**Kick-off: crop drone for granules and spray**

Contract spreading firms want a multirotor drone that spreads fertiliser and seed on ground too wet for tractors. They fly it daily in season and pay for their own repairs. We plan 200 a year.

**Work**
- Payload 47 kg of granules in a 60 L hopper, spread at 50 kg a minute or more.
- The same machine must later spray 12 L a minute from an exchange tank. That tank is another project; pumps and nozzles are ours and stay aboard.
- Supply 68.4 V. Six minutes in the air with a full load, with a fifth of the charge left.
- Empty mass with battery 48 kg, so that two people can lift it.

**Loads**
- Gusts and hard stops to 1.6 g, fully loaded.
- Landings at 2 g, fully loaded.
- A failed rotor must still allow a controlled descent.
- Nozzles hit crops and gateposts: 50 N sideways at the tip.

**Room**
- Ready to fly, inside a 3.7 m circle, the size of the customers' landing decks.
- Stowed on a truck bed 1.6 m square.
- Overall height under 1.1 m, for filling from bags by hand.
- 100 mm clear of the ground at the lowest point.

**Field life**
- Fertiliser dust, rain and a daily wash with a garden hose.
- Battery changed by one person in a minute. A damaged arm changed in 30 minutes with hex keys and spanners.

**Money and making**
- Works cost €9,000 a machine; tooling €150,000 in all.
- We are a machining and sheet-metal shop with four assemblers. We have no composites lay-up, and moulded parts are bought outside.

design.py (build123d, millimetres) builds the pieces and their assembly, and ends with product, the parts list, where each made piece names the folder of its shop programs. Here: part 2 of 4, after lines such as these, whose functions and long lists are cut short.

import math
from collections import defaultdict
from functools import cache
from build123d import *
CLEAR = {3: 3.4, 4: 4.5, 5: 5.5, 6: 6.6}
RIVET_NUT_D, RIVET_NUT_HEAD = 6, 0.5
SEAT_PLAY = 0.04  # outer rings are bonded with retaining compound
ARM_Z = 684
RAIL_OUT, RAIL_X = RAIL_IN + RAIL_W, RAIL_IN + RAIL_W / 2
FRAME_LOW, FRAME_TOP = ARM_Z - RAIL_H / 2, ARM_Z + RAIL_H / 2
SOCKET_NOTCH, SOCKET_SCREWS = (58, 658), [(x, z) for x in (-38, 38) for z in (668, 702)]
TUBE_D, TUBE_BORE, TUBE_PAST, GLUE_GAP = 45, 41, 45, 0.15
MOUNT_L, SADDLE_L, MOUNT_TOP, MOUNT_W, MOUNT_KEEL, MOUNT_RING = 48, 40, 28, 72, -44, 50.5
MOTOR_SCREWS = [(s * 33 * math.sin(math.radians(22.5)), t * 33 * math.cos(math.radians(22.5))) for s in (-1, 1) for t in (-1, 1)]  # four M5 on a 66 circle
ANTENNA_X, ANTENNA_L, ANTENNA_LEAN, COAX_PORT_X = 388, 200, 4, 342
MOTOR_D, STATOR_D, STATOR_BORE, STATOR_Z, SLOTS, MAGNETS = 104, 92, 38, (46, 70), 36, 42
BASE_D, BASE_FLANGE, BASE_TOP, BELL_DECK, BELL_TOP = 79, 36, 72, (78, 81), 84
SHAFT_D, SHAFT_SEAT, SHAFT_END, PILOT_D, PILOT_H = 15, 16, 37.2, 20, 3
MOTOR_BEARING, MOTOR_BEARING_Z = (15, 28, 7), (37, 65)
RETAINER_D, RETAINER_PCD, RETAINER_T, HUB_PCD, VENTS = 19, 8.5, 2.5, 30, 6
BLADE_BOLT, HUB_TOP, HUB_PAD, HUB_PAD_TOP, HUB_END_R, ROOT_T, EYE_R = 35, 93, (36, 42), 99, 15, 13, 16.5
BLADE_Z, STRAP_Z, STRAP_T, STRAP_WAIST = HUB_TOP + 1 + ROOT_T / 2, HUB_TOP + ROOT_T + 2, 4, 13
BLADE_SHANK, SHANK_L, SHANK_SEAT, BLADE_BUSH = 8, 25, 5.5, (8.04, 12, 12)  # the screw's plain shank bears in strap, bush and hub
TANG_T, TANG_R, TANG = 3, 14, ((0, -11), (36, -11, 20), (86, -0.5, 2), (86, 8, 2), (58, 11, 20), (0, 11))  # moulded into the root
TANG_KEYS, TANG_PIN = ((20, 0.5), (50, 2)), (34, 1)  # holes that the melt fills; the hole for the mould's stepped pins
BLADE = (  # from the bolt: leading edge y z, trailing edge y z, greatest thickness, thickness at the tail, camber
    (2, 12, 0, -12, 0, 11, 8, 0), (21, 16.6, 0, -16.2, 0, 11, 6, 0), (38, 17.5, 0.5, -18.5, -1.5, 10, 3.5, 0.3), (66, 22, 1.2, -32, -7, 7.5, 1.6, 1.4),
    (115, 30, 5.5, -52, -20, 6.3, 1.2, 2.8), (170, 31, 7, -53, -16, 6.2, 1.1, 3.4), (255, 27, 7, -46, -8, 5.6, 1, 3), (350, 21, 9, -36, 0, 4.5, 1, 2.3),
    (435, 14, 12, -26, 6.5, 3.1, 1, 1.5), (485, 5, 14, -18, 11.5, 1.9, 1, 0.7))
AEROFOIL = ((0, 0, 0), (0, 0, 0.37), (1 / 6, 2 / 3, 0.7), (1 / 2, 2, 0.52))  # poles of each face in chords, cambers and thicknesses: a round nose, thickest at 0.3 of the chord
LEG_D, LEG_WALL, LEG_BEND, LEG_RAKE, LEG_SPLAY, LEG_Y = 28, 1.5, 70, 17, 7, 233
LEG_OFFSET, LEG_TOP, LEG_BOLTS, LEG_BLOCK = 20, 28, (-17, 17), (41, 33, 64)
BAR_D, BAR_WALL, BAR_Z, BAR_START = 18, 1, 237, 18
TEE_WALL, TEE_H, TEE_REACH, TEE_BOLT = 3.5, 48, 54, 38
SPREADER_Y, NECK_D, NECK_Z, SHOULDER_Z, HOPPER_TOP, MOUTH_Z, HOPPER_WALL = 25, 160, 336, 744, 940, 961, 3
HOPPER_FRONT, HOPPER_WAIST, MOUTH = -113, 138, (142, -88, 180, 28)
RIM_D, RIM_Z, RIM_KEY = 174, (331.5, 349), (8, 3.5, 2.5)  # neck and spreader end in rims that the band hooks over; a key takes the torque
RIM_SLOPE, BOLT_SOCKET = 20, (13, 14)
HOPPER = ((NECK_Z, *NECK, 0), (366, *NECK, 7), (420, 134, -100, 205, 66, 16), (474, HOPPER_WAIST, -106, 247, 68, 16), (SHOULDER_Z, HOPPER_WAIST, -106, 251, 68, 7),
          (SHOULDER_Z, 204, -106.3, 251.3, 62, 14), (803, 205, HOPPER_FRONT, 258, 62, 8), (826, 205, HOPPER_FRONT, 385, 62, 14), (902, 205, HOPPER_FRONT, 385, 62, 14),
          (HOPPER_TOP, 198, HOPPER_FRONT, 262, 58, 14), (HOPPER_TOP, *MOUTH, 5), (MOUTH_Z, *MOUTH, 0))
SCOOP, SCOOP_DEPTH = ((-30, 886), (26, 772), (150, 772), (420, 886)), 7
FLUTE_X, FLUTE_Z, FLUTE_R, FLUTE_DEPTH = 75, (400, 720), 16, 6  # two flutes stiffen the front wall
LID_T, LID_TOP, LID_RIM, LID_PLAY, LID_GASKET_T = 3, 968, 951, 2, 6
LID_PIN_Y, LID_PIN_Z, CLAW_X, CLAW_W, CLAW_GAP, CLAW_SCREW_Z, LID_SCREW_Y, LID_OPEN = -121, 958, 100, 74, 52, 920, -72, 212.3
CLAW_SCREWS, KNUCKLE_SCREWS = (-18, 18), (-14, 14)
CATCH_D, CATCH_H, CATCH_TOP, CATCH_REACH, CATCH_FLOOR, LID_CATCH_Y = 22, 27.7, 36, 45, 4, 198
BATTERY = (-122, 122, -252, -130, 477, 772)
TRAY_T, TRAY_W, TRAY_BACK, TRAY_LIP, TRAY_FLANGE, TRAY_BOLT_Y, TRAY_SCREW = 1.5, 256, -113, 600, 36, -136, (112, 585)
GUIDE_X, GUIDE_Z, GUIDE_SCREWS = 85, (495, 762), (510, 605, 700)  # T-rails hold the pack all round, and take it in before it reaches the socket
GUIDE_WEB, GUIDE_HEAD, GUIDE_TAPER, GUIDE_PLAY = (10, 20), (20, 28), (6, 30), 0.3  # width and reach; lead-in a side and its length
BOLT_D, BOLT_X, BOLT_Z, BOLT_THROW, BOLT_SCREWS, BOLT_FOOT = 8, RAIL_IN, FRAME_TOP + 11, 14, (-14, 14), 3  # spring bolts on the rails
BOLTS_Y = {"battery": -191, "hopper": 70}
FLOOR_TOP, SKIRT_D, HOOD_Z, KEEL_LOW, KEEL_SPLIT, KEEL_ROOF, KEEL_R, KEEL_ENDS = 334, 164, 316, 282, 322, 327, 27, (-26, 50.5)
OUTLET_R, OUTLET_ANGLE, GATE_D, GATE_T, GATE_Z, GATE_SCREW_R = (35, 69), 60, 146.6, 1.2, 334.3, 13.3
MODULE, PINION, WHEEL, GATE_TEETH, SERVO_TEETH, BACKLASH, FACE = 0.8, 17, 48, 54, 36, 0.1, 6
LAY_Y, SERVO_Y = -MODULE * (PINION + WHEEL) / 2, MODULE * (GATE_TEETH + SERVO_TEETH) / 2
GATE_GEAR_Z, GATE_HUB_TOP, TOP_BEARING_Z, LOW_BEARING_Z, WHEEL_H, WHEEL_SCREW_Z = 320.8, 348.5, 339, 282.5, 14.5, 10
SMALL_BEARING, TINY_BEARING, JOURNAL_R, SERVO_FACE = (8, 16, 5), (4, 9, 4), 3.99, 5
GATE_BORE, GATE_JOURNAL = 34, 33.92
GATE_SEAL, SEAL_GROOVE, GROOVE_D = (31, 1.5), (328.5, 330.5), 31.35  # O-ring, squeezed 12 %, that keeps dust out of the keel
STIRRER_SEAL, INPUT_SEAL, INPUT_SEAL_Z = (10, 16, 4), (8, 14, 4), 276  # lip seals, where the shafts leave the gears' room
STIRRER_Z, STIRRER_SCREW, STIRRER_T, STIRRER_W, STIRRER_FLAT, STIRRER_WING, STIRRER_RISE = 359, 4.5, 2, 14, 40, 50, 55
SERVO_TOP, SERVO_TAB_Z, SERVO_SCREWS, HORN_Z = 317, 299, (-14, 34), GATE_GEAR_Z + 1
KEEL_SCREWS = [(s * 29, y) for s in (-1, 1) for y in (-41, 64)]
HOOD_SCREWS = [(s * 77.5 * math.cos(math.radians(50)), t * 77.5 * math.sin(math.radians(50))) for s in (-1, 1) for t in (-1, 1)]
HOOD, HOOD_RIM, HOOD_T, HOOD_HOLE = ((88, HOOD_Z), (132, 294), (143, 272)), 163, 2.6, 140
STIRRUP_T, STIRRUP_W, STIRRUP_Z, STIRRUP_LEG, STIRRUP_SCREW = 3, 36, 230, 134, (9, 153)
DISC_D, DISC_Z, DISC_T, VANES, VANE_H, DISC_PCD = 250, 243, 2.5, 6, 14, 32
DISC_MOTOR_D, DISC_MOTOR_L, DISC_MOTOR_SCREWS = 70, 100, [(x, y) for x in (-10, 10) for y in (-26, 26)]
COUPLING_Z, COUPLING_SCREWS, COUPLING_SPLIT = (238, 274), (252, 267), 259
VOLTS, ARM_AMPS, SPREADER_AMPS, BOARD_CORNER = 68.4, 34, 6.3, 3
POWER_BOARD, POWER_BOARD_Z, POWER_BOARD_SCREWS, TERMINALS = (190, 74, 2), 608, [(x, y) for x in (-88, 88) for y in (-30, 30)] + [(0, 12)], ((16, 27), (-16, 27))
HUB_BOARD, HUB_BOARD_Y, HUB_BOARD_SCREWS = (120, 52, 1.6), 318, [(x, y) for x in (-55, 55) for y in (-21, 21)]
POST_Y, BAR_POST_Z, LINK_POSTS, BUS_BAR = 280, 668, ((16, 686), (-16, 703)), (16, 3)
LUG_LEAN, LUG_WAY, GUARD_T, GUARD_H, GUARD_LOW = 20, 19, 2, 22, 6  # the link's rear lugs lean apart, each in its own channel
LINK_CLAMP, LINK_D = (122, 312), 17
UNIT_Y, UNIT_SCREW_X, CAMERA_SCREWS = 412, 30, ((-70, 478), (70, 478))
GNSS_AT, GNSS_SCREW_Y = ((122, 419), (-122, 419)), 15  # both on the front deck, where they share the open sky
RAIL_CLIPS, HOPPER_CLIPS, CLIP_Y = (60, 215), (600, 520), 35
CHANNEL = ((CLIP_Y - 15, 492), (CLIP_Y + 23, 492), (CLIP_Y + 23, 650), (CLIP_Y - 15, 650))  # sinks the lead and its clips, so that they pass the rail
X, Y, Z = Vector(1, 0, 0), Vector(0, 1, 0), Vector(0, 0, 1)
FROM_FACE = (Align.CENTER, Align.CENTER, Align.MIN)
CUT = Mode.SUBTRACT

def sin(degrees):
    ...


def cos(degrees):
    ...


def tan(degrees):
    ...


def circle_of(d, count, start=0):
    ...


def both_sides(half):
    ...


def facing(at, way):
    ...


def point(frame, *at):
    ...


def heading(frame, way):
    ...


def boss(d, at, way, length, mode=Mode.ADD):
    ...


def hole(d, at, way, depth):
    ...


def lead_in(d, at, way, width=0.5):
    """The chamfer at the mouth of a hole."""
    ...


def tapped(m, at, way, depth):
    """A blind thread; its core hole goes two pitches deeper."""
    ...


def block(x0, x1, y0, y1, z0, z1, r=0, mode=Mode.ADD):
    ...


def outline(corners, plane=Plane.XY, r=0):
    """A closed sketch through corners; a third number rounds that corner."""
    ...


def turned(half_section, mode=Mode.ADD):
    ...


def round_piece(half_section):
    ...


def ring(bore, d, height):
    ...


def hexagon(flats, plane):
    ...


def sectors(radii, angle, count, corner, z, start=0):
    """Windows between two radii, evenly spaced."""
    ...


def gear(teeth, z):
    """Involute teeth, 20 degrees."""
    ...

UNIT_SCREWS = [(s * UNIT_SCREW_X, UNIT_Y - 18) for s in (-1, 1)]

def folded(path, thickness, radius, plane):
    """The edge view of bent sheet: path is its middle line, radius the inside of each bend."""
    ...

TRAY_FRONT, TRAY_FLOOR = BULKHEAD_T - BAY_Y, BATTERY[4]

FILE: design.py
def make_antenna():
    """With its clamp band round the arm."""
    down = Vector(sin(ANTENNA_LEAN), 0, -cos(ANTENNA_LEAN))
    with BuildPart() as antenna:
        boss(TUBE_D + 3, (-9, 0, 0), X, 18)
        boss(17, (0, 0, 0), -Z, 36)
        boss(12, (0, 0, -33), down, ANTENNA_L)
        hole(TUBE_D, (-10, 0, 0), X, 20)
    return antenna.part


# Motor

SEAT_R = (MOTOR_BEARING[1] + SEAT_PLAY) / 2
BASE_OUTSIDE = [(BASE_D / 2 - 0.5, MOUNT_TOP), (BASE_D / 2, MOUNT_TOP + 0.5), (BASE_D / 2, BASE_FLANGE - 0.5), (BASE_D / 2 - 0.5, BASE_FLANGE), (21, BASE_FLANGE), (21, STATOR_Z[0]),
                (STATOR_BORE / 2 - 0.02, STATOR_Z[0]), (STATOR_BORE / 2 - 0.02, BASE_TOP - 1), (STATOR_BORE / 2 - 1.02, BASE_TOP)]
BASE_INSIDE = [(SEAT_R + 0.5, BASE_TOP), (SEAT_R, BASE_TOP - 0.5), (SEAT_R, MOTOR_BEARING_Z[1]), (12.5, MOTOR_BEARING_Z[1]), (12.5, MOTOR_BEARING_Z[0] + MOTOR_BEARING[2]),
               (SEAT_R, MOTOR_BEARING_Z[0] + MOTOR_BEARING[2]), (SEAT_R, MOUNT_TOP + 0.5), (SEAT_R + 0.5, MOUNT_TOP)]


def base_windows():
    """Cooling air comes in through these; the inboard one is open to the rim, for the leads."""
    with BuildSketch(Plane.XY.offset(MOUNT_TOP)) as windows:
        add(sectors((23, 36), 96, 2, 4, 0))
        with Locations((-40, 0)):
            Rectangle(20, 26)
    return windows.sketch


def make_motor_base():
    with BuildPart() as base:
        turned(BASE_OUTSIDE + BASE_INSIDE)
        extrude(base_windows(), BASE_FLANGE - MOUNT_TOP, dir=Z, mode=CUT)
        hole(5, [(x, y, MOUNT_TOP) for x, y in MOTOR_SCREWS], Z, BASE_FLANGE - MOUNT_TOP)
    return base.part


PHASE_AT = (-42, 0, 34)


def make_stator():
    low, top = STATOR_Z
    with BuildPart() as stator:
        turned([(STATOR_BORE / 2, low), (34, low), (34, top), (STATOR_BORE / 2, top)])
        extrude(sectors((22, 31), 48, 6, 1.5, low), top - low, dir=Z, mode=CUT)
        with Locations((0, 0, (low + top) / 2)):
            with PolarLocations(38.8, SLOTS):
                Box(10.4, 5.4, top - low + 9)  # coils
            with PolarLocations(STATOR_D / 2 - 1.1, SLOTS):
                Box(2, 6.4, top - low)  # tooth tips
        block(PHASE_AT[0], -28, -12, 12, 30, low - 4, 2)  # the three leads' strain relief
    return stator.part


def make_magnet_ring():
    low, top = STATOR_Z
    with BuildPart() as rotor:
        turned([(49.5, low - 4), (MOTOR_D / 2, low - 4), (MOTOR_D / 2, 76), (49.5, 76)])
        with Locations((0, 0, (low + top) / 2)):
            with PolarLocations(48.1, MAGNETS):
                Box(3, 5.8, top - low)
    return rotor.part


BELL_ABOVE = [(MOTOR_D / 2, 76), (MOTOR_D / 2, BELL_DECK[1] - 1.5), (MOTOR_D / 2 - 1.5, BELL_DECK[1]), (24, BELL_DECK[1]), (21, BELL_TOP)]
BELL_BELOW = [(SHAFT_SEAT / 2, BASE_TOP), (9.5, BASE_TOP), (9.5, 74), (20, 74), (20, BELL_DECK[0]), (47, BELL_DECK[0]), (47, BASE_TOP), (48.97, BASE_TOP), (49.47, BASE_TOP + 0.5), (49.47, 76)]


def bell_vents():
    """Two of them make room for the blade screws' nuts."""
    return sectors((26, 44), 42, VENTS, 4, BELL_DECK[0])


def make_motor_bell():
    with BuildPart() as bell:
        turned(BELL_BELOW + BELL_ABOVE + [(SHAFT_SEAT / 2 + 0.5, BELL_TOP), (SHAFT_SEAT / 2, BELL_TOP - 0.5)])
        extrude(bell_vents(), 4, dir=Z, mode=CUT)
        hole(4, [(x, y, BELL_TOP) for x, y in circle_of(HUB_PCD, 4, 45)], -Z, 10)
    return bell.part


MOTOR_SHAFT = [(0, SHAFT_END), (SHAFT_D / 2 - 0.5, SHAFT_END), (SHAFT_D / 2 + 0.005, SHAFT_END + 0.5), (SHAFT_D / 2 + 0.005, BASE_TOP + 0.5), (SHAFT_SEAT / 2 + 0.02, BASE_TOP + 1.5), (SHAFT_SEAT / 2 + 0.02, BELL_TOP),
               (PILOT_D / 2 - 0.03, BELL_TOP), (PILOT_D / 2 - 0.03, BELL_TOP + PILOT_H - 0.5), (PILOT_D / 2 - 0.53, BELL_TOP + PILOT_H), (0, BELL_TOP + PILOT_H)]


def make_motor_shaft():
    with BuildPart() as shaft:
        turned(MOTOR_SHAFT)
        tapped(3, [(x, y, SHAFT_END) for x, y in circle_of(RETAINER_PCD, 3)], Z, 7)
    return shaft.part


BEARING_SPACER = (15.5, 18, MOTOR_BEARING_Z[1] - MOTOR_BEARING_Z[0] - MOTOR_BEARING[2])


def make_bearing_spacer():
    """Between the inner rings, so that the retainer's screws don't pull through the balls."""
    return ring(*BEARING_SPACER)


def make_retainer():
    with BuildPart() as retainer:
        boss(RETAINER_D, (0, 0, 0), Z, RETAINER_T)
        hole(CLEAR[3], [(x, y, 0) for x, y in circle_of(RETAINER_PCD, 3)], Z, RETAINER_T)
    return retainer.part


# Propeller

BLADE_BOLTS = circle_of(2 * BLADE_BOLT, 2)


def hub_outline():
    flank = (BLADE_BOLT + HUB_END_R * sin(20), HUB_END_R * cos(20))
    with BuildSketch(Plane.XY.offset(BELL_TOP)) as shape:
        add(outline(both_sides([(HUB_PAD[0] / 2, -HUB_PAD[1] / 2), (flank[0], -flank[1]), flank, (HUB_PAD[0] / 2, HUB_PAD[1] / 2)])))
        with Locations(*BLADE_BOLTS):
            Circle(HUB_END_R)
    return shape.sketch


def make_blade_hub():
    with BuildPart() as hub:
        extrude(hub_outline(), HUB_TOP - BELL_TOP, dir=Z)
        with Locations((0, 0, HUB_TOP)):
            Box(*HUB_PAD, HUB_PAD_TOP - HUB_TOP, align=FROM_FACE)  # a folded blade stops against its side
        hole(PILOT_D, (0, 0, BELL_TOP), Z, 20)
        with Locations((0, 0, BELL_TOP)):
            Cone(PILOT_D / 2 + 0.5, PILOT_D / 2, 0.5, align=FROM_FACE, mode=CUT)
        hole(CLEAR[4], [(x, y, BELL_TOP) for x, y in circle_of(HUB_PCD, 4, 45)], Z, 20)
        hole(CLEAR[6], [(x, y, BELL_TOP) for x, y in BLADE_BOLTS], Z, 20)
        hole(BLADE_SHANK, [(x, y, HUB_TOP) for x, y in BLADE_BOLTS], -Z, SHANK_SEAT)
        lead_in(BLADE_SHANK, [(x, y, HUB_TOP) for x, y in BLADE_BOLTS], -Z, 0.3)
    return hub.part


def strap_outline():
    """Waisted, so that a driver reaches the hub's screws on the finished propeller."""
    with BuildSketch() as shape:
        Rectangle(2 * BLADE_BOLT, STRAP_WAIST)
        with Locations(*BLADE_BOLTS):
            Circle(HUB_END_R)
        fillet([v for v in shape.vertices() if abs(v.Y) > 1], 8)
    return shape.sketch


def make_blade_strap():
    """Reamed to the screws' shanks, it sets the pull of one blade against the other's."""
    with BuildPart() as strap:
        extrude(strap_outline(), STRAP_T)
        hole(BLADE_SHANK, [(x, y, 0) for x, y in BLADE_BOLTS], Z, STRAP_T)
    return strap.part


def blade_rows():
    """Sections at even steps, on fair curves through the given ones."""
    rates = [[(v - u) / (b[0] - a[0]) for u, v in zip(a, b)] for a, b in zip(BLADE, BLADE[1:])]
    slopes = [rates[0], *([2 * p * q / (p + q) if p * q > 0 else 0 for p, q in zip(a, b)] for a, b in zip(rates, rates[1:])), rates[-1]]
    rows = []
    for i in range(26):
        x = BLADE[0][0] + (BLADE[-1][0] - BLADE[0][0]) * i / 25
        k = max(j for j in range(len(rates)) if BLADE[j][0] <= x)
        h = BLADE[k + 1][0] - BLADE[k][0]
        t = (x - BLADE[k][0]) / h
        rows.append([(1 - t) ** 2 * ((1 + 2 * t) * a + t * h * p) + t * t * ((3 - 2 * t) * b + (t - 1) * h * q) for a, b, p, q in zip(BLADE[k], BLADE[k + 1], slopes[k], slopes[k + 1])])
    return rows


def camber_line(row, hand):
    nose, tail = Vector(row[0], hand * row[1], row[2]), Vector(row[0], hand * row[3], row[4])
    return nose, (nose + tail) / 2 + Z * row[7], tail


def blade_section(row, hand):
    nose, _, tail = camber_line(row, hand)
    thickness, edge, camber = row[5:]
    with BuildLine() as section:
        for s in (-1, 1):
            Bezier(*[nose + (tail - nose) * along + Z * (camber * rise + s * thickness * half) for along, rise, half in AEROFOIL], tail + Z * s * edge / 2)
        Bezier(tail + Z * edge / 2, tail + (tail - nose).normalized() * 0.8, tail - Z * edge / 2)
    return Face(section.wire())


BLADE_EYE = [(0, -ROOT_T / 2), (EYE_R - 0.2, -ROOT_T / 2), (EYE_R, 0), (EYE_R - 0.2, ROOT_T / 2), (0, ROOT_T / 2)]


def tang_outline():
    with BuildSketch() as shape:
        add(outline(TANG))
        Circle(TANG_R)
        with Locations(*TANG_KEYS):
            Circle(2.5, mode=CUT)
        with Locations(TANG_PIN):
            Circle(2, mode=CUT)
    return shape.sketch


def make_blade_tang():
    """It takes the blade's pull, 2.7 kN in hover and 5.1 kN at full speed, to the bush; turned over, it suits the other hand."""
    with BuildPart() as tang:
        extrude(tang_outline(), TANG_T / 2, both=True)
        hole(BLADE_BUSH[1], (0, 0, -TANG_T / 2), Z, TANG_T)
    return tang.part


@cache
def blade_body(hand):
    rows = blade_rows()
    run_in = [[2 * rows[0][0] - row[0], *rows[0][1:]] for row in rows[3:0:-1]]
    sections = [blade_section(row, hand) for row in run_in + rows]
    with BuildPart() as body:
        loft(sections)
        split(bisect_by=Plane.YZ.offset(rows[0][0]))
        turned(BLADE_EYE)
        hole(BLADE_BUSH[1], (0, 0, -ROOT_T / 2), Z, ROOT_T)
        lead_in(BLADE_BUSH[1], (0, 0, ROOT_T / 2), -Z)
        pin = Vector(TANG_PIN[0], hand * TANG_PIN[1])
        for way in (Z, -Z):
            hole(4, pin, way, ROOT_T)
            hole(5, pin + way * TANG_T / 2, way, ROOT_T)
    return body.part


def make_blade(hand):
    """hand 1 turns anticlockwise seen from above; -1 is its mirror image."""
    body, tang = blade_body(hand), FLIP[hand] * make_blade_tang()
    with BuildPart() as blade:
        add(body)
        add(tang, mode=CUT)
    return blade.part


def make_blade_bush():
    bore, d, length = BLADE_BUSH
    return ring(bore, d + 0.06, length)


def make_blade_screw():
    with BuildPart() as screw:
        turned([(0, -SHANK_L - 11), (3, -SHANK_L - 11), (3, -SHANK_L), (3.99, -SHANK_L), (3.99, 0), (6.5, 0), (6.5, 5), (6, 5.5), (0, 5.5)])
        extrude(hexagon(4, Plane.XY.offset(5.5)), -3.3, mode=CUT)
    return screw.part


# Landing gear

LEG_UP = Vector(-sin(LEG_SPLAY), 0, cos(LEG_SPLAY))


def leg_frame(end):
    """The socket's place on the right rail; end is 1 at the rear, -1 at the front."""
    return Pos(RAIL_OUT, end * LEG_Y, ARM_Z) * Rot(end * LEG_RAKE, 0, 0)


def leg_at(end, z):
    top, up = point(leg_frame(end), LEG_OFFSET, 0, 0), heading(leg_frame(end), LEG_UP)
    return top + up * ((z - top.Z) / up.Z)


def tee_frame(end):
    """z up the leg, x toward the crossbar."""
    up = heading(leg_frame(end), LEG_UP)
    return Location(Plane(leg_at(end, BAR_Z), x_dir=(up * up.X - X).normalized(), z_dir=up))


LEG_END_Z = ARM_Z + LEG_TOP * cos(LEG_SPLAY) * cos(LEG_RAKE)
SKID_AT = Vector(leg_at(1, LEG_D / 2).X, 0, LEG_D / 2)
SKID_PATH = [leg_at(end, z) - SKID_AT for end, z in ((-1, LEG_END_Z), (-1, LEG_D / 2), (1, LEG_D / 2), (1, LEG_END_Z))]
SKID_HOLES = [(point(leg_frame(end), LEG_OFFSET - t * tan(LEG_SPLAY), 0, t) - SKID_AT, -X, CLEAR[5]) for end in (-1, 1) for t in LEG_BOLTS] + \
             [(leg_at(end, BAR_Z) - SKID_AT, heading(tee_frame(end), Y), CLEAR[4]) for end in (-1, 1)]
BAR_WAY, BAR_REACH = Vector(cos(LEG_SPLAY), 0, sin(LEG_SPLAY)), leg_at(1, BAR_Z).X


def make_skid():
    with BuildPart() as skid:
        with BuildLine() as path:
            FilletPolyline(*SKID_PATH, radius=LEG_BEND)
        with BuildSketch(Plane(SKID_PATH[0], z_dir=SKID_PATH[1] - SKID_PATH[0])):
            Circle(LEG_D / 2)
            Circle(LEG_D / 2 - LEG_WALL, mode=CUT)
        sweep(path=path.wire())
        for middle, way, d in SKID_HOLES:
            hole(d, middle - way * 20, way, 40)
    return skid.part


def leg_socket_outline(plane=Plane.XY):
    depth, width, _ = LEG_BLOCK
    return outline([(0, -width / 2, 3), (depth, -width / 2, 11), (depth, width / 2, 11), (0, width / 2, 3)], plane)


def make_leg_socket():
    with BuildPart() as socket:
        extrude(leg_socket_outline(), LEG_BLOCK[2] / 2, both=True)
        hole(LEG_D + 0.2, Vector(LEG_OFFSET, 0, 0) + LEG_UP * LEG_TOP, -LEG_UP, 80)
        hole(CLEAR[5], [(0, 0, t) for t in LEG_BOLTS], X, LEG_BLOCK[0])
    return socket.part


TEE_PADS = ((0, LEG_D / 2 + TEE_WALL + 0.5), (TEE_BOLT, BAR_D / 2 + TEE_WALL + 0.5))  # along the crossbar, half height


TEE_GAP = 0.6


@cache
def tee_body(side):
    """Its ends lean in for the draft."""
    reach, wide = BAR_WAY * TEE_REACH, BAR_WAY.cross(Y) * 16
    ends = [(-20, -TEE_H / 2), (20, -TEE_H / 2), *[(p.X, p.Z) for p in (reach - wide, reach + wide)], (20, TEE_H / 2), (-20, TEE_H / 2)]
    with BuildPart() as body:
        boss(LEG_D + 2 * TEE_WALL, (0, 0, -TEE_H), Z, 2 * TEE_H)
        boss(BAR_D + 2 * TEE_WALL, (0, 0, 0), BAR_WAY, TEE_REACH + 5)
        extrude(outline([(15, -22), (42, -6), (40, 16), (15, 23)], Plane.XZ), 2.5, both=True)  # gussets
        for along, half in TEE_PADS:
            with Locations(facing(BAR_WAY * along, Y * side)):
                Cone(5.6, 5, half, align=FROM_FACE)
        extrude(outline(ends, Plane.XZ.offset(-side * TEE_GAP / 2)), -side * 22, taper=2, mode=Mode.INTERSECT)
    return body.part


def make_tee_half(side):
    body = tee_body(side)
    with BuildPart() as tee:
        add(body)
        hole(LEG_D, (0, 0, -TEE_H), Z, 2 * TEE_H)
        hole(BAR_D, (0, 0, 0), BAR_WAY, TEE_REACH + 5)
        hole(CLEAR[4], [BAR_WAY * along - Y * 20 for along, _ in TEE_PADS], Y, 40)
    return tee.part


def make_crossbar():
    with BuildPart() as bar:
        with BuildSketch(Plane.YZ):
            Circle(BAR_D / 2)
            Circle(BAR_D / 2 - BAR_WALL, mode=CUT)
        extrude(amount=BAR_REACH - BAR_START, both=True)
        hole(CLEAR[4], [(s * (BAR_REACH - TEE_BOLT), -BAR_D, 0) for s in (-1, 1)], Y, 2 * BAR_D)
    return bar.part


# Hopper and lid

def inner_rows(rows, wall):
    """The rows of the room inside a wall of even thickness."""
    sides = [lambda r: r[1], lambda r: -r[2], lambda r: r[3]]
    result = []
    for k, row in enumerate(rows):
        spans = [(rows[i], rows[i + 1]) for i in (max(k - 1, 0), min(k, len(rows) - 2))]
        normals = [[Vector(a[0] - b[0], side(b) - side(a)).normalized() for a, b in spans] for side in sides]
        ledge = [min(math.hypot(b[0] - a[0], side(b) - side(a)) for a, b in spans) < 2 * wall for side in sides]
        p, q = min((pair for pair, small in zip(normals, ledge) if not small), key=lambda pair: pair[0].dot(pair[1]))
        rise = wall * (p + q).Y / (1 + p.dot(q))
        inward = [sum((wall - n.Y * rise) * -n.X for n in pair) / sum(n.X ** 2 for n in pair) for pair in normals]
        turn = p.cross(q).Z / (1 + p.dot(q))
        blend = row[5] and row[5] - wall * min(turn, 1.45 * turn)
        result.append((row[0] + rise, row[1] - inward[0], row[2] + inward[1], row[3] - inward[2], row[4] - max(inward), blend))
    return result


def hopper_section(z, half, front, back, r):
    with BuildSketch(Plane.XY.offset(z)) as section:
        with Locations((0, (front + back) / 2)):
            RectangleRounded(2 * half, back - front, r)
    return section.sketch.face().outer_wire()


def vessel(rows):
    """Straight walls from row to row, blended round each row."""
    def toward(a, b, share):
        return [u + (v - u) * share for u, v in zip(a[:5], b[:5])]

    def leave(row, other):
        run = math.hypot(other[0] - row[0], max(abs(v - u) for u, v in zip(row[1:4], other[1:4])))
        return toward(row, other, row[5] / run)

    def wall(a, b):
        strips = 1 + int(abs(b[3] - a[3]) / 20)
        return Shell.make_loft([hopper_section(*toward(a, b, k / strips)) for k in range(strips + 1)], ruled=True).faces()

    last, faces = rows[0], [Face(hopper_section(*row[:5])) for row in (rows[0], rows[-1])]
    for below, row, above in zip(rows, rows[1:], rows[2:]):
        start, end = leave(row, below), leave(row, above)
        faces += wall(last, start) + Shell.make_loft([hopper_section(*s) for s in (start, toward(row, toward(start, end, 0.5), 0.5), end)]).faces()
        last = end
    return Solid(Shell([*faces, *wall(last, rows[-1])])).fix()


def hopper_body(wall, past=0):
    """With a scoop in each side, to lift it by, the lead's channel, the flutes, the neck's rim and the sockets of the spring bolts; past: how far neck and mouth run on."""
    rows = [(HOPPER[0][0] - past, *HOPPER[0][1:]), *HOPPER[1:-1], (HOPPER[-1][0] + past, *HOPPER[-1][1:])]
    solid, (d, depth) = vessel(inner_rows(rows, wall) if wall else rows), BOLT_SOCKET
    pocket = round_piece([(0, -wall), (d / 2 + wall - 0.5, -wall, wall + 2), (d / 2 + wall, depth - 1 - 1.1 * wall), (d / 2 + wall + 2, depth + 1 - 1.1 * wall), (d / 2, depth + 3), (0, depth + 3)])
    flute = round_piece([(0, FLUTE_Z[0]), (FLUTE_R + wall, FLUTE_Z[0]), (FLUTE_R + wall, FLUTE_Z[1] + wall, 12 + wall), (0, FLUTE_Z[1] + wall)])
    with BuildPart() as body:
        add(solid)
        for s, face, corners, r in ((-1, HOPPER[7][1], SCOOP, 20), (1, HOPPER[7][1], SCOOP, 20), (1, HOPPER_WAIST, CHANNEL, 15)):
            for out, grow in ((-SCOOP_DEPTH - wall, wall * tan(22.5) - SCOOP_DEPTH), (6, 6 + wall / cos(45))):
                with BuildSketch(Plane.YZ.offset(s * (face + out))):
                    add(outline(corners, r=r))
                    offset(amount=grow)
            loft(ruled=True, mode=CUT)
        edge, top = RIM_D / 2 - wall, RIM_Z[1] - wall * tan(45 - RIM_SLOPE / 2)
        rim = outline([(0, NECK_Z + wall), (edge, NECK_Z + wall, 1.5), (edge, top, 1.5), (edge - 12, top + 12 * tan(RIM_SLOPE)), (0, top + 12 * tan(RIM_SLOPE))], Plane.XZ.offset(-SPREADER_Y))
        revolve(rim, Axis((0, SPREADER_Y, 0), Z))
        with Locations(*[facing((s * (HOPPER_WAIST - depth), BOLTS_Y["hopper"], BOLT_Z + 0.5), X * s) for s in (-1, 1)]):
            add(pocket, mode=CUT)
        with Locations(*[Pos(s * FLUTE_X, HOPPER[4][2] + FLUTE_DEPTH - FLUTE_R, 0) * Rot(0, 0, -90) for s in (-1, 1)]):
            add(flute, mode=CUT)
    return body.part


HOPPER_HOLES = [((s * CLAW_X + t, HOPPER_FRONT, CLAW_SCREW_Z), Y, CLEAR[4]) for s in (-1, 1) for t in CLAW_SCREWS] + [((0, LID_CATCH_Y, HOPPER_TOP), -Z, RIVET_NUT_D)] + [((HOPPER_WAIST - SCOOP_DEPTH, CLIP_Y, z), -X, CLEAR[4]) for z in HOPPER_CLIPS]


def key_notch():
    width, reach, _ = RIM_KEY
    bore = SPREADER_Y - NECK_D / 2 + HOPPER_WALL
    return outline(both_sides([(width / 2 + 0.3, bore - reach - 1.5), (width / 2 + 0.3, bore + 8)]), Plane.XY.offset(NECK_Z), 3.2)


def make_hopper():
    outside, inside = hopper_body(0), hopper_body(HOPPER_WALL, 2)
    with BuildPart() as hopper:
        add(outside)
        add(inside, mode=CUT)
        for at, way, d in HOPPER_HOLES:
            hole(d, Vector(at) - way * 2, way, 8)
        extrude(key_notch(), HOPPER_WALL + 0.5, dir=Z, mode=CUT)
    return hopper.part


def lid_body(inset, low=LID_RIM):
    half, front, back, r = MOUTH
    out = LID_PLAY + LID_T - inset + (LID_RIM - low) * tan(4)
    with BuildPart() as body:
        with BuildSketch(Plane.XY.offset(low)):
            with Locations((0, (front + back) / 2)):
                RectangleRounded(2 * (half + out), back - front + 2 * out, r + out)
        extrude(amount=LID_TOP - inset - low, taper=4)
        fillet(body.edges().group_by(Axis.Z)[-1], 5 - inset)
    return body.part


LID_SCREWS = [(s * CLAW_X + t, LID_SCREW_Y, LID_TOP) for s in (-1, 1) for t in KNUCKLE_SCREWS]


def make_lid():
    outside, inside = lid_body(0), lid_body(LID_T)
    with BuildPart() as lid:
        add(outside)
        add(inside, mode=CUT)
        hole(CLEAR[4], LID_SCREWS, -Z, LID_T)
    return lid.part


def make_lid_gasket():
    half, front, back, r = MOUTH
    with BuildPart() as gasket:
        block(-half, half, front, back, 0, LID_GASKET_T, r)
        block(9 - half, half - 9, front + 9, back - 9, 0, LID_GASKET_T, r - 9, CUT)
    return gasket.part


def make_lid_claw():
    """Origin on the hinge pin."""
    wall, foot = HOPPER_FRONT - LID_PIN_Y, CLAW_SCREW_Z - LID_PIN_Z
    with BuildPart() as claw:
        extrude(outline([(wall, foot - 7), (wall, 6, 5), (-6, 6, 5), (-6, -12, 5), (wall - 5, foot + 7), (wall - 5, foot - 7, 2)], Plane.YZ), CLAW_W / 2, both=True)
        block(-CLAW_GAP / 2, CLAW_GAP / 2, -20, 20, -22, 20, mode=CUT)
        hole(4.2, (-CLAW_W / 2, 0, 0), X, CLAW_W)
        hole(CLEAR[4], [(t, wall, foot) for t in CLAW_SCREWS], -Y, 6)
    return claw.part


def make_lid_knuckle():
    """Origin on the hinge pin."""
    top, reach = LID_TOP - LID_PIN_Z, LID_SCREW_Y - LID_PIN_Y
    with BuildPart() as knuckle:
        extrude(outline([(-5, -5, 4), (5, -5, 4), (14, top), (reach + 9, top), (reach + 9, top + 3), (-5, top + 3, 4)], Plane.YZ), CLAW_GAP / 2 - 0.3, both=True)
        hole(4.3, (-CLAW_W / 2, 0, 0), X, CLAW_W)
        hole(CLEAR[4], [(t, reach, top) for t in KNUCKLE_SCREWS], Z, 3)
    return knuckle.part


@cache
def catch_hull():
    """The finger's lower edge is bevelled, to ride up on what it holds down."""
    r = CATCH_D / 2
    with BuildPart() as hull:
        for z, inset in ((CATCH_H, 4), (CATCH_H + 3, 0.15), (CATCH_TOP, 0)):
            with BuildSketch(Plane.XY.offset(z)):
                with Locations(((CATCH_REACH - r - 1) / 2, 0)):
                    RectangleRounded(CATCH_REACH + r + 1 - 2 * inset, CATCH_D + 2 - 2 * inset, 9 - inset)
        loft(ruled=True)
        turned([(0, 0), (r - 0.5, 0), (r, CATCH_H + 4), (0, CATCH_H + 4)])
    return hull.part


def make_catch():
    """A turn button; its finger points along x."""
    hull = catch_hull()
    with BuildPart() as catch:
        add(hull)
        turned([(0, 0), (2.15, 0), (2.2, CATCH_FLOOR), (CATCH_D / 2 - 3.5, CATCH_FLOOR, 1), (CATCH_D / 2 - 3, CATCH_TOP), (0, CATCH_TOP)], CUT)
        extrude(outline([(-8.6, -8.6), (CATCH_REACH - 3.4, -8.6), (CATCH_REACH - 3.4, 8.6), (-8.6, 8.6)], Plane.XY.offset(CATCH_TOP), 5.6), 5.3, dir=-Z, taper=2, mode=CUT)
    return catch.part


def make_disc_spring(bore, d, thickness, height):
    return round_piece([(bore / 2, height - thickness), (d / 2, 0), (d / 2, thickness), (bore / 2, height)])


def make_band_clamp():
    """Its V hooks over both rims, and is left out at the controller's pad."""
    (low, top), r, depth = RIM_Z, RIM_D / 2, 4
    flank = lambda radius, out: [(radius, z + s * ((r - radius) * tan(RIM_SLOPE) + out / cos(RIM_SLOPE))) for z, s in ((low, -1), (top, 1))]
    (a, b), (c, d), (e, f), (g, h) = flank(r - depth, 0), flank(r + 0.8, 0), flank(r - depth, 0.8), flank(r + 1.6, 0.8)
    with BuildPart() as band:
        turned([a, c, d, b, f, h, g, e])
        block(0, r + 0.8, -CONTROLLER_PAD - 2, CONTROLLER_PAD + 2, low - 5, low + 1, mode=CUT)
        block(-6, 6, 0, r + 3, low - 5, top + 5, mode=CUT)
    return band.part


def make_band_screw():
    top, r = RIM_Z[1], RIM_D / 2
    with BuildPart() as screw:
        block(-20, 20, r - 1, r + 14, top - 12, top + 4, 3)
        hole(RIM_D + 3.2, (0, 0, top - 12), Z, 16)
        boss(6, (20, r + 8, top - 2), X, 100)
        extrude(outline([(x, top - 2 + z, c) for x, z, c in ((112, -4, 0), (136, -14, 3), (138, -7, 2), (124, 0, 0), (138, 7, 2), (136, 14, 3), (112, 4, 0))], Plane.XZ.offset(-r - 8)), 2, both=True)
    return screw.part


# Spreader

def outlets(z):
    return sectors(OUTLET_R, OUTLET_ANGLE, 2, 4, z)


def keel_outline(grow, z):
    with BuildSketch(Plane.XY.offset(z)) as shape:
        with Locations((0, sum(KEEL_ENDS) / 2)):
            SlotCenterToCenter(KEEL_ENDS[1] - KEEL_ENDS[0], 2 * (KEEL_R + grow), rotation=90)
    return shape.sketch


def keel_wall(grow, z, lean, mode=Mode.ADD):
    """From the keel's split to z, where it has grown by lean."""
    loft([keel_outline(grow, KEEL_SPLIT).face(), keel_outline(grow + lean, z).face()], ruled=True, mode=mode)


def posts(d, tips, foot, mode=Mode.ADD):
    """Moulded bosses or cored holes, from their tips to the level of their foot."""
    for tip in tips:
        height = foot - tip[2]
        with Locations(facing(tip, Z * height)):
            Cone(d / 2, d / 2 + abs(height) * tan(0.7), abs(height), align=FROM_FACE, mode=mode)


CONTROLLER_X, CONTROLLER_SCREWS, CONTROLLER_SCREW_Z, CONTROLLER_PAD, CONTROLLER_CASE = 85, (-8, 8), 322, 17, (90, 112)
SERVO_LEAD_Z, SPREADER_PARTING = 326, 332
SMALL_SEAT_R, BORING_STOCK = (SMALL_BEARING[1] + SEAT_PLAY) / 2, 0.6
SKIRT_R, NECK_SPIGOT_R, FLOOR_UNDER = SKIRT_D / 2, NECK_D / 2 - HOPPER_WALL - 0.1, FLOOR_TOP - 2.5
SPREADER_UNDER = [(0, FLOOR_UNDER), (76, FLOOR_UNDER), (76.6, 333.4), (SKIRT_R - 2.8, 333.4), (SKIRT_R - 2.55, HOOD_Z)]
SPREADER_OVER = [(SKIRT_R - 0.25, HOOD_Z), (SKIRT_R, RIM_Z[0] - (RIM_D / 2 - SKIRT_R) * tan(RIM_SLOPE)), (RIM_D / 2, RIM_Z[0]), (RIM_D / 2, SPREADER_PARTING), (RIM_D / 2 - 0.06, NECK_Z), (NECK_SPIGOT_R, NECK_Z),
                 (NECK_SPIGOT_R - 0.25, 357), (NECK_SPIGOT_R - 1, 358), (NECK_SPIGOT_R - 2, 358), (NECK_SPIGOT_R - 2.8, 352), (NECK_SPIGOT_R - 3.1, FLOOR_TOP), (0, FLOOR_TOP)]


def controller_pad(wall, top, mode=Mode.ADD):
    lean = 0.15 if wall == 0 else -0.15
    faces = []
    for z, out in ((HOOD_Z, -wall - lean), (top, -wall)):
        faces.append(outline([(x, s * (CONTROLLER_PAD + out)) for x, s in ((60, -1), (CONTROLLER_X + out, -1), (CONTROLLER_X + out, 1), (60, 1))], Plane.XY.offset(z)).face())
    loft(faces, ruled=True, mode=mode)


@cache
def spreader_moulding():
    with BuildPart() as body:
        turned([(0, HOOD_Z), *SPREADER_OVER])
        controller_pad(0, SPREADER_PARTING)
        block(-RIM_KEY[0] / 2, RIM_KEY[0] / 2, -NECK_SPIGOT_R - RIM_KEY[1], 1.5 - NECK_SPIGOT_R, NECK_Z, NECK_Z + RIM_KEY[2], 1)
        turned([*SPREADER_UNDER, (0, HOOD_Z)], CUT)
        controller_pad(3, SPREADER_PARTING - 2.5, CUT)
        keel_wall(0, FLOOR_TOP - 0.5, 0.15)
        keel_wall(-2.3, KEEL_SPLIT - 1.5, -0.1)  # pilot
        loft([keel_outline(-3.4, KEEL_SPLIT - 1.5).face(), keel_outline(-3.55, FLOOR_UNDER).face()], ruled=True, mode=CUT)
        posts(7, [(x, y, KEEL_SPLIT) for x, y in KEEL_SCREWS], FLOOR_UNDER)
        posts(7, [(x, y, HOOD_Z) for x, y in HOOD_SCREWS], FLOOR_TOP - 0.5)
        posts(39, [(0, 0, KEEL_ROOF)], FLOOR_UNDER)
        posts(14.5, [(0, LAY_Y, KEEL_ROOF)], FLOOR_UNDER)
        extrude(outlets(FLOOR_TOP), 3, dir=-Z, mode=CUT)
        turned([(0, KEEL_ROOF), (17.5, KEEL_ROOF), (16.75, KEEL_ROOF + 0.75), (16.7, SPREADER_PARTING), (16.75, FLOOR_TOP), (0, FLOOR_TOP)], CUT)
        hole(TINY_BEARING[1] - BORING_STOCK, (0, LAY_Y, KEEL_ROOF), Z, TINY_BEARING[2])
        hole(7, (0, LAY_Y, KEEL_ROOF), Z, TINY_BEARING[2] + 0.8)
        posts(2.6, [(x, y, SPREADER_PARTING + 0.8) for x, y in KEEL_SCREWS + HOOD_SCREWS], HOOD_Z, CUT)
    return body.part

SPREADER_HOLES = [((CONTROLLER_X, y, CONTROLLER_SCREW_Z), -X, CLEAR[4], 5) for y in CONTROLLER_SCREWS] + [((0, SKIRT_R, SERVO_LEAD_Z), -Y, 5, 11)]


def make_spreader_body():
    moulding = spreader_moulding()
    with BuildPart() as body:
        add(moulding)
        hole(TINY_BEARING[1] + SEAT_PLAY, (0, LAY_Y, KEEL_ROOF), Z, TINY_BEARING[2])
        hole(GATE_BORE, (0, 0, KEEL_ROOF), Z, FLOOR_TOP - KEEL_ROOF)
        for at, way, d, depth in SPREADER_HOLES:
            hole(d, at, way, depth)
    return body.part


@cache
def keel_hull():
    with BuildPart() as hull:
        keel_wall(0, KEEL_LOW - 3, -0.6)
    return hull.part


@cache
def keel_moulding():
    hull, top = keel_hull(), LOW_BEARING_Z + SMALL_BEARING[2]
    with BuildPart() as cover:
        add(hull)
        with BuildSketch(Plane.XY.offset(KEEL_SPLIT)):
            with Locations(*{(0, y) for _, y in KEEL_SCREWS}):
                SlotCenterToCenter(2 * KEEL_SCREWS[-1][0], 9)
        extrude(amount=-2.8)
        keel_wall(-2.2, KEEL_LOW, -0.55, CUT)
        posts(21, [(0, y, top) for y in (0, LAY_Y)], KEEL_LOW)
        posts(6, [(0, SERVO_Y + y, SERVO_TAB_Z) for y in SERVO_SCREWS], KEEL_LOW)
        posts(2.1, [(0, SERVO_Y + y, KEEL_LOW + 3) for y in SERVO_SCREWS], SERVO_TAB_Z, CUT)
        hole(SMALL_BEARING[1] - BORING_STOCK, [(0, y, LOW_BEARING_Z) for y in (0, LAY_Y)], Z, 6)
        with Locations(*[(0, y, top - 0.5) for y in (0, LAY_Y)]):
            Cone(SMALL_SEAT_R, SMALL_SEAT_R + 0.5, 0.5, align=FROM_FACE, mode=CUT)
        hole(12.5, [(0, y, LOW_BEARING_Z) for y in (0, LAY_Y)], -Z, 1)
        posts(19, [(0, 0, INPUT_SEAL_Z)], KEEL_LOW - 3)
        hole(INPUT_SEAL[1], (0, 0, INPUT_SEAL_Z), Z, INPUT_SEAL[2])
        lead_in(INPUT_SEAL[1], (0, 0, INPUT_SEAL_Z), Z)
        hole(8.6, (0, 0, LOW_BEARING_Z), -Z, 6)
        hole(3.9, [(x, y, KEEL_SPLIT) for x, y in KEEL_SCREWS], -Z, 3)
    return cover.part


def make_keel_cover():
    moulding = keel_moulding()
    with BuildPart() as cover:
        add(moulding)
        hole(2 * SMALL_SEAT_R, [(0, y, LOW_BEARING_Z) for y in (0, LAY_Y)], Z, SMALL_BEARING[2])
    return cover.part


def make_gate():
    with BuildPart() as gate:
        with BuildSketch():
            Circle(GATE_D / 2)
            Circle(10.1, mode=CUT)
            add(outlets(0), mode=CUT)
            with Locations((0, GATE_SCREW_R), (0, -GATE_SCREW_R)):
                Circle(CLEAR[3] / 2, mode=CUT)
        extrude(amount=GATE_T)
    return gate.part


def tip_r(teeth):
    return MODULE * (teeth + 2) / 2


def toothed(blank, teeth, z, width):
    """The turned blank, less the gaps between the teeth."""
    turned(blank)
    with BuildSketch(Plane.XY.offset(z)) as gaps:
        Circle(tip_r(teeth) + 1)
        add(gear(teeth, 0), mode=CUT)
    extrude(gaps.sketch, width, dir=Z, mode=CUT)


GATE_GEAR_OUTSIDE = [(tip_r(GATE_TEETH), GATE_GEAR_Z), (tip_r(GATE_TEETH), GATE_GEAR_Z + FACE), (GATE_JOURNAL / 2, GATE_GEAR_Z + FACE), (GATE_JOURNAL / 2, GATE_Z - 0.5), (GATE_JOURNAL / 2 - 0.5, GATE_Z),
                     (10, GATE_Z), (10, GATE_HUB_TOP - 0.5), (9.5, GATE_HUB_TOP)]
GATE_GEAR_INSIDE = [(SMALL_SEAT_R + 0.3, GATE_HUB_TOP), (SMALL_SEAT_R, GATE_HUB_TOP - 0.3), (SMALL_SEAT_R, TOP_BEARING_Z), (6.5, TOP_BEARING_Z), (6.5, GATE_GEAR_Z + 5),
                   (SMALL_SEAT_R, GATE_GEAR_Z + 5), (SMALL_SEAT_R, GATE_GEAR_Z + 0.3), (SMALL_SEAT_R + 0.3, GATE_GEAR_Z)]


def make_gate_gear():
    with BuildPart() as wheel:
        toothed(GATE_GEAR_OUTSIDE + GATE_GEAR_INSIDE, GATE_TEETH, GATE_GEAR_Z, FACE)
        turned([(GROOVE_D / 2, z) for z in SEAL_GROOVE[::-1]] + [(18, z) for z in SEAL_GROOVE], CUT)
        tapped(3, [(0, s * GATE_SCREW_R, GATE_Z) for s in (-1, 1)], -Z, 8)
    return wheel.part


def make_gate_seal():
    with BuildPart() as seal:
        Torus(sum(GATE_SEAL) / 2, GATE_SEAL[1] / 2)
    return seal.part


def make_lip_seal(size):
    bore, d, width = size
    r, lip = d / 2 + 0.08, bore / 2 - 0.15
    return round_piece([(lip + 0.6, 0), (r, 0), (r, width), (r - 1, width), (r - 1, 1.2), (lip + 1.3, 1.2), (lip + 1, width - 0.5), (lip, width - 1)])


SERVO_GEAR = [(3, 0), (tip_r(SERVO_TEETH), 0), (tip_r(SERVO_TEETH), SERVO_FACE), (3, SERVO_FACE)]
HORN_SCREWS = circle_of(14, 2)  # standard disc horn, 20 across, M3 on a 14 circle


def make_servo_gear():
    with BuildPart() as wheel:
        toothed(SERVO_GEAR, SERVO_TEETH, 0, SERVO_FACE)
        hole(CLEAR[3], [(x, y, 0) for x, y in HORN_SCREWS], Z, FACE)
    return wheel.part


STIRRER_WHEEL = [(4, 0), (tip_r(WHEEL), 0), (tip_r(WHEEL), FACE), (10, FACE), (10, WHEEL_H - 1), (5.2, WHEEL_H - 1), (5.2, WHEEL_H), (4, WHEEL_H)]


def make_stirrer_wheel():
    with BuildPart() as wheel:
        toothed(STIRRER_WHEEL, WHEEL, 0, FACE)
        hole(4, (0, 0, WHEEL_SCREW_Z), X, 12)
    return wheel.part


def flat(z):
    """For a set screw, on a shaft of 8."""
    block(3.3, 5, -5, 5, z - 3, z + 3, mode=CUT)


GEARS_Z = LOW_BEARING_Z + SMALL_BEARING[2]
UPPER_WHEEL_Z = GATE_GEAR_Z - WHEEL_H
INPUT_TEETH, LAY_TEETH = (295, 8), (GEARS_Z + WHEEL_H, 11)  # z, width
INPUT_SHAFT = [(0, COUPLING_SPLIT + 1), (3.5, COUPLING_SPLIT + 1), (JOURNAL_R, COUPLING_SPLIT + 1.5), (JOURNAL_R, GEARS_Z), (5.2, GEARS_Z), (5.2, INPUT_TEETH[0]), (tip_r(PINION), INPUT_TEETH[0]), (tip_r(PINION), sum(INPUT_TEETH)), (0, sum(INPUT_TEETH))]
LAYSHAFT = [(0, LOW_BEARING_Z), (3.5, LOW_BEARING_Z), (JOURNAL_R, LOW_BEARING_Z + 0.5), (JOURNAL_R, LAY_TEETH[0]), (tip_r(PINION), LAY_TEETH[0]), (tip_r(PINION), sum(LAY_TEETH)), (2.7, sum(LAY_TEETH)), (2.7, KEEL_ROOF), (1.99, KEEL_ROOF),
            (1.99, KEEL_ROOF + 3.7), (1.7, KEEL_ROOF + 4), (0, KEEL_ROOF + 4)]
STIRRER_SHOULDER, SLINGER_Z = TOP_BEARING_Z + SMALL_BEARING[2], GATE_HUB_TOP + 0.4
STIRRER_SHAFT = [(0, UPPER_WHEEL_Z), (3.5, UPPER_WHEEL_Z), (JOURNAL_R, UPPER_WHEEL_Z + 0.5), (JOURNAL_R, STIRRER_SHOULDER), (STIRRER_SEAL[0] / 2, STIRRER_SHOULDER), (STIRRER_SEAL[0] / 2, SLINGER_Z),
                 (9.5, SLINGER_Z), (9.5, STIRRER_Z), (0, STIRRER_Z)]
FLATS = {"input": COUPLING_SCREWS[1], "lay": LAY_TEETH[0] - WHEEL_SCREW_Z, "stirrer": UPPER_WHEEL_Z + WHEEL_SCREW_Z}


def make_input_shaft():
    with BuildPart() as shaft:
        toothed(INPUT_SHAFT, PINION, *INPUT_TEETH)
        flat(FLATS["input"])
    return shaft.part


def make_layshaft():
    with BuildPart() as shaft:
        toothed(LAYSHAFT, PINION, *LAY_TEETH)
        flat(FLATS["lay"])
    return shaft.part


def make_stirrer_shaft():
    with BuildPart() as shaft:
        turned(STIRRER_SHAFT)
        flat(FLATS["stirrer"])
        tapped(3, [(s * STIRRER_SCREW, 0, STIRRER_Z) for s in (-1, 1)], -Z, 7)
    return shaft.part


def make_stirrer():
    t = STIRRER_T / 2
    with BuildPart() as stirrer:
        extrude(folded(both_sides([(STIRRER_FLAT + STIRRER_WING * cos(STIRRER_RISE), t + STIRRER_WING * sin(STIRRER_RISE)), (STIRRER_FLAT, t)]), STIRRER_T, 3, Plane.XZ), STIRRER_W / 2, both=True)
        hole(CLEAR[3], [(s * STIRRER_SCREW, 0, 0) for s in (-1, 1)], Z, STIRRER_T)
    return stirrer.part


HOOD_UNDER = HOOD[-1][1] - HOOD_T
STIRRUP_SCREWS = [(s * STIRRUP_SCREW[0], t * STIRRUP_SCREW[1]) for s in (-1, 1) for t in (-1, 1)]


def hood_sheet(rim):
    path = [(0, HOOD_Z), *HOOD, (rim, HOOD[-1][1])]
    return folded([(r, z - HOOD_T / 2) for r, z in path], HOOD_T, 4, Plane.XZ)


def hood_opening():
    with BuildSketch(Plane.XY.offset(HOOD_Z)) as opening:
        Circle(HOOD_HOLE / 2)
        with Locations((0, 50)):
            RectangleRounded(68, 60, 12)
    return opening.sketch


def make_hood():
    with BuildPart() as hood:
        revolve(hood_sheet(HOOD_RIM), Axis.Z)
        extrude(hood_opening(), 5, dir=-Z, mode=CUT)
        hole(3.9, [(x, y, HOOD_Z) for x, y in HOOD_SCREWS], -Z, HOOD_T)
        hole(CLEAR[4], [(x, y, HOOD_UNDER) for x, y in STIRRUP_SCREWS], Z, HOOD_T)
    return hood.part


STIRRUP_PATH = both_sides([(HOOD_RIM - 1, HOOD_UNDER - STIRRUP_T / 2), (STIRRUP_LEG, HOOD_UNDER - STIRRUP_T / 2), (STIRRUP_LEG, STIRRUP_Z + STIRRUP_T / 2)])


def make_stirrup():
    with BuildPart() as stirrup:
        extrude(folded(STIRRUP_PATH, STIRRUP_T, 4, Plane.YZ), STIRRUP_W / 2, both=True)
        hole(18.2, (0, 0, STIRRUP_Z), Z, STIRRUP_T)
        hole(CLEAR[4], [(x, y, STIRRUP_Z) for x, y in DISC_MOTOR_SCREWS + STIRRUP_SCREWS], Z, 50)
    return stirrup.part


def disc_plate():
    turned([(0, 0), (DISC_D / 2, 0), (DISC_D / 2 - 0.1, DISC_T), (0, DISC_T)])
    with BuildSketch(Plane.XY.offset(DISC_T)) as vanes:
        with PolarLocations(74, VANES, 30):
            Rectangle(96, 2.2)
    extrude(vanes.sketch, VANE_H, taper=1)


def make_spreader_disc():
    with BuildPart() as disc:
        disc_plate()
        hole(20.2, (0, 0, 0), Z, DISC_T)
        hole(CLEAR[4], [(x, y, 0) for x, y in circle_of(DISC_PCD, 3, 60)], Z, DISC_T)
    return disc.part


DISC_HUB = [(4, COUPLING_Z[0]), (20.5, COUPLING_Z[0]), (20.5, DISC_Z), (10, DISC_Z), (10, COUPLING_Z[1] - 0.8), (9.2, COUPLING_Z[1]), (4, COUPLING_Z[1])]


def make_disc_hub():
    with BuildPart() as hub:
        turned(DISC_HUB)
        hole(4, [(0, 0, z) for z in COUPLING_SCREWS], X, 12)
        hole(4, [(x, y, DISC_Z) for x, y in circle_of(DISC_PCD, 3, 60)], -Z, 6)
    return hub.part


def make_disc_motor():
    r = DISC_MOTOR_D / 2
    with BuildPart() as motor:
        turned([(0, -DISC_MOTOR_L), (r - 4, -DISC_MOTOR_L, 6), (r - 2, -62), (r + 2, -62), (r + 2, -56), (r, -56), (r, 0, 2), (9, 0), (9, 2), (4.05, 2), (4.05, -20), (0, -20)])
        hole(4, [(x, y, 0) for x, y in DISC_MOTOR_SCREWS], -Z, 9)
    return motor.part


def make_disc_motor_shaft():
    with BuildPart() as shaft:
        boss(2 * JOURNAL_R, (0, 0, STIRRUP_Z - 19.9), Z, COUPLING_SPLIT - STIRRUP_Z + 19.9)
        flat(COUPLING_SCREWS[0])
    return shaft.part


def make_servo():
    with BuildPart() as servo:
        block(-10, 10, -10, 30, SERVO_TOP - 30, SERVO_TOP, 1.5)
        block(-7, 7, -17.5, 37.5, SERVO_TAB_Z, SERVO_TAB_Z + 2.5, 2)
        block(-4, 4, 22, 30, SERVO_TOP, SERVO_LEAD_Z + 3, 1)
        hole(3.2, [(0, y, SERVO_TAB_Z) for y in SERVO_SCREWS], Z, 3)
        hole(6, (0, 0, SERVO_TOP), -Z, 6)
    return servo.part


def make_servo_spline():
    """With its disc horn."""
    with BuildPart() as spline:
        turned([(0, SERVO_TOP - 5.9), (3, SERVO_TOP - 5.9), (3, SERVO_TOP + 0.5), (10, SERVO_TOP + 0.5), (10, HORN_Z), (2.97, HORN_Z), (2.97, HORN_Z + 2.5), (2.5, HORN_Z + 3), (0, HORN_Z + 3)])
        hole(3, [(x, y, HORN_Z) for x, y in HORN_SCREWS], -Z, 5)
    return spline.part


def make_spreader_controller():
    with BuildPart() as case:
        block(*CONTROLLER_CASE, -28, 28, HOOD_Z + 1, 364, 3)
        block(CONTROLLER_X, CONTROLLER_CASE[0], -CONTROLLER_PAD, CONTROLLER_PAD, HOOD_Z + 1, CONTROLLER_SCREW_Z + 6)
        hole(4, [(CONTROLLER_X, y, CONTROLLER_SCREW_Z) for y in CONTROLLER_SCREWS], X, 8)
    return case.part


# Electrics and plumbing

def make_battery():
    x0, x1, y0, y1, z0, z1 = BATTERY
    with BuildPart() as pack:
        block(x0, x1, y0, y1, z0, z1 - 31, 8)
        block(x0 - 15, x1 + 15, BOLTS_Y["battery"] - 15, BOLTS_Y["battery"] + 15, BOLT_Z - 24, BOLT_Z - BOLT_D / 2 - 0.5, 3)  # lugs under the spring bolts
        block(x0 + 16, x1 - 16, y0, y1, z0, z1, 8)
        extrude(outline(both_sides([(75, z1), (65, z1 + 22)]), Plane.XZ.offset(-(y0 + y1) / 2)), 11, both=True)
        block(-52, 52, y0 + 30, y1 - 30, z1 - 16, z1 + 12, 6, CUT)  # room for the hand
        boss(16, (90, (y0 + y1) / 2, z1), Z, 2)  # power button
        block(-48.5, 48.5, y0, y0 + 19.5, z0, FRAME_TOP + 1.5, mode=CUT)
        for x, _ in TERMINALS:  # sprung contacts
            block(x - 1.5, x + 1.5, y0 + 1.5, y0 + 17.5, FRAME_TOP, FRAME_TOP + 20, mode=CUT)
        for s in (-1, 1):
            back, (web, neck), (head, reach) = TRAY_BACK - TRAY_T, GUIDE_WEB, GUIDE_HEAD
            for half, near, far in ((web / 2, back, back - reach), (head / 2, back - neck, back - reach)):  # T-slots, flared at the bottom
                slot = [outline([(s * GUIDE_X + x, y) for x, y in both_sides([(half + play, far - play), (half + play, near + play)])], Plane.XY.offset(z)).face()
                        for z, play in ((z0, 3), (z0 + 10, GUIDE_PLAY), (z1, GUIDE_PLAY))]
                loft(slot, ruled=True, mode=CUT)
            with Locations(*[(s * x1, (y0 + y1) / 2, z) for z in range(500, 640, 16)]):
                Box(4, 90, 7, mode=CUT)  # cooling ribs
    return pack.part


POSTS = [*LINK_POSTS, *[(x, BAR_POST_Z) for x, _ in TERMINALS]]


def make_battery_socket():
    with BuildPart() as socket:
        block(-47, 47, TRAY_FRONT, BATTERY[2] + 18, SOCKET_NOTCH[1] - 2, FRAME_TOP)
        block(-27, 27, 4 - POST_Y, TRAY_FRONT, SOCKET_NOTCH[1] + 1, FRAME_TOP - 2)
        boss(13, [(x, -POST_Y, z) for x, z in POSTS], Y, 4)
        hole(6, [(x, -POST_Y, z) for x, z in POSTS], Y, 12)
        boss(2.5, [(x, BATTERY[2] + 9.5, FRAME_TOP) for x in (-5, 0, 5)], Z, 1.5)  # sprung data contacts
        hole(4, [(x, TRAY_FRONT, z) for x, z in SOCKET_SCREWS], Y, 10)
    return socket.part


def make_socket_blade():
    with BuildPart() as blade:
        block(-1.5, 1.5, -7, 7, 0, 18)
        chamfer(blade.edges().group_by(Axis.Z)[-1], 1)
    return blade.part


BAR_PITCH = BAR_POST_Z - POWER_BOARD_Z - TERMINALS[0][1]


def make_bus_bar():
    with BuildPart() as bar:
        with BuildSketch():
            RectangleRounded(BUS_BAR[0], BAR_PITCH + 18, 3)
            with GridLocations(1, BAR_PITCH, 1, 2):
                Circle(CLEAR[6] / 2, mode=CUT)
        extrude(amount=BUS_BAR[1])
    return bar.part


def make_power_terminal():
    with BuildPart() as terminal:
        block(-6.5, 6.5, -6.5, 6.5, 0, 10)
        hole(6, (0, 0, 0), Z, 10)
    return terminal.part


def make_terminal_guard():
    """It is keyed on both terminals, keeps their lugs from turning, and roofs them under the flow meter"""
    (x, y), r = TERMINALS[0], LUG_WAY / 2 + GUARD_T
    with BuildPart() as guard:
        extrude(outline([(s * (x + r / cos(LUG_LEAN) + (y - v) * tan(LUG_LEAN)), v, c) for s, v, c in ((1, GUARD_LOW, 0), (1, y + r, 8), (-1, y + r, 8), (-1, GUARD_LOW, 0))]), GUARD_H, dir=Z)
        with BuildSketch(Plane.XY.offset(GUARD_T)):
            for s in (-1, 1):
                with Locations(Pos(s * x, y) * Rot(0, 0, s * LUG_LEAN - 90) * Pos(20, 0)):
                    SlotCenterToCenter(40, LUG_WAY)
            with Locations((0, POWER_BOARD_SCREWS[-1][1] - 5)):
                SlotCenterToCenter(10, 14, rotation=90)
        extrude(amount=GUARD_H, mode=CUT)
        for s in (-1, 1):
            block(s * x - 6.8, s * x + 6.8, y - 6.8, y + 6.8, 0, GUARD_H, mode=CUT)
        hole(CLEAR[4], (*POWER_BOARD_SCREWS[-1], 0), Z, GUARD_T)
    return guard.part


LINK_EYE = (0, 0, ARM_Z + 2 - FRAME_TOP)


def make_link_clamp():
    with BuildPart() as clamp:
        block(-6, 6, -5, 5, LINK_EYE[2], 0, 2)
        boss(LINK_D + 6, Vector(LINK_EYE) - X * 6, X, 12)
        hole(LINK_D, Vector(LINK_EYE) - X * 6, X, 12)
        hole(4, (0, 0, 0), -Z, 10)
    return clamp.part


def bare_board(size, holes):
    with BuildPart() as board:
        with BuildSketch():
            RectangleRounded(*size[:2], BOARD_CORNER)
            for d, spots in holes.items():
                with Locations(*spots):
                    Circle(d / 2, mode=CUT)
        extrude(amount=size[2])
    return board.part


def make_distribution_board():
    return bare_board(POWER_BOARD, {4.3: POWER_BOARD_SCREWS, 6.5: TERMINALS})


def make_interface_board():
    return bare_board(HUB_BOARD, {3.2: HUB_BOARD_SCREWS})


def make_flight_controller():
    with BuildPart() as case:
        block(-38, 38, -26, 26, 0, 20, 4)
        chamfer(case.edges().group_by(Axis.Z)[-1], 1.5)
    return case.part


def make_damping_pad():
    with BuildPart() as pad:
        block(-35, 35, -23, 23, 0, 5, 4)
    return pad.part


def make_radio():
    with BuildPart() as case:
        block(-40, 40, -27, 27, 0, 24, 4)
        with Locations((0, 0, 24)):
            with GridLocations(7, 1, 9, 1):
                Box(4, 60, 8, mode=CUT)
        hole(3, [(x, y - UNIT_Y, 0) for x, y in UNIT_SCREWS], Z, 8)
    return case.part


def make_gnss_antenna():
    with BuildPart() as puck:
        turned([(0, 0), (24, 0), (24, 22), (30, 24), (30, 42, 10), (0, 42)])
        hole(3, [(0, s * GNSS_SCREW_Y, 0) for s in (-1, 1)], Z, 8)
    return puck.part
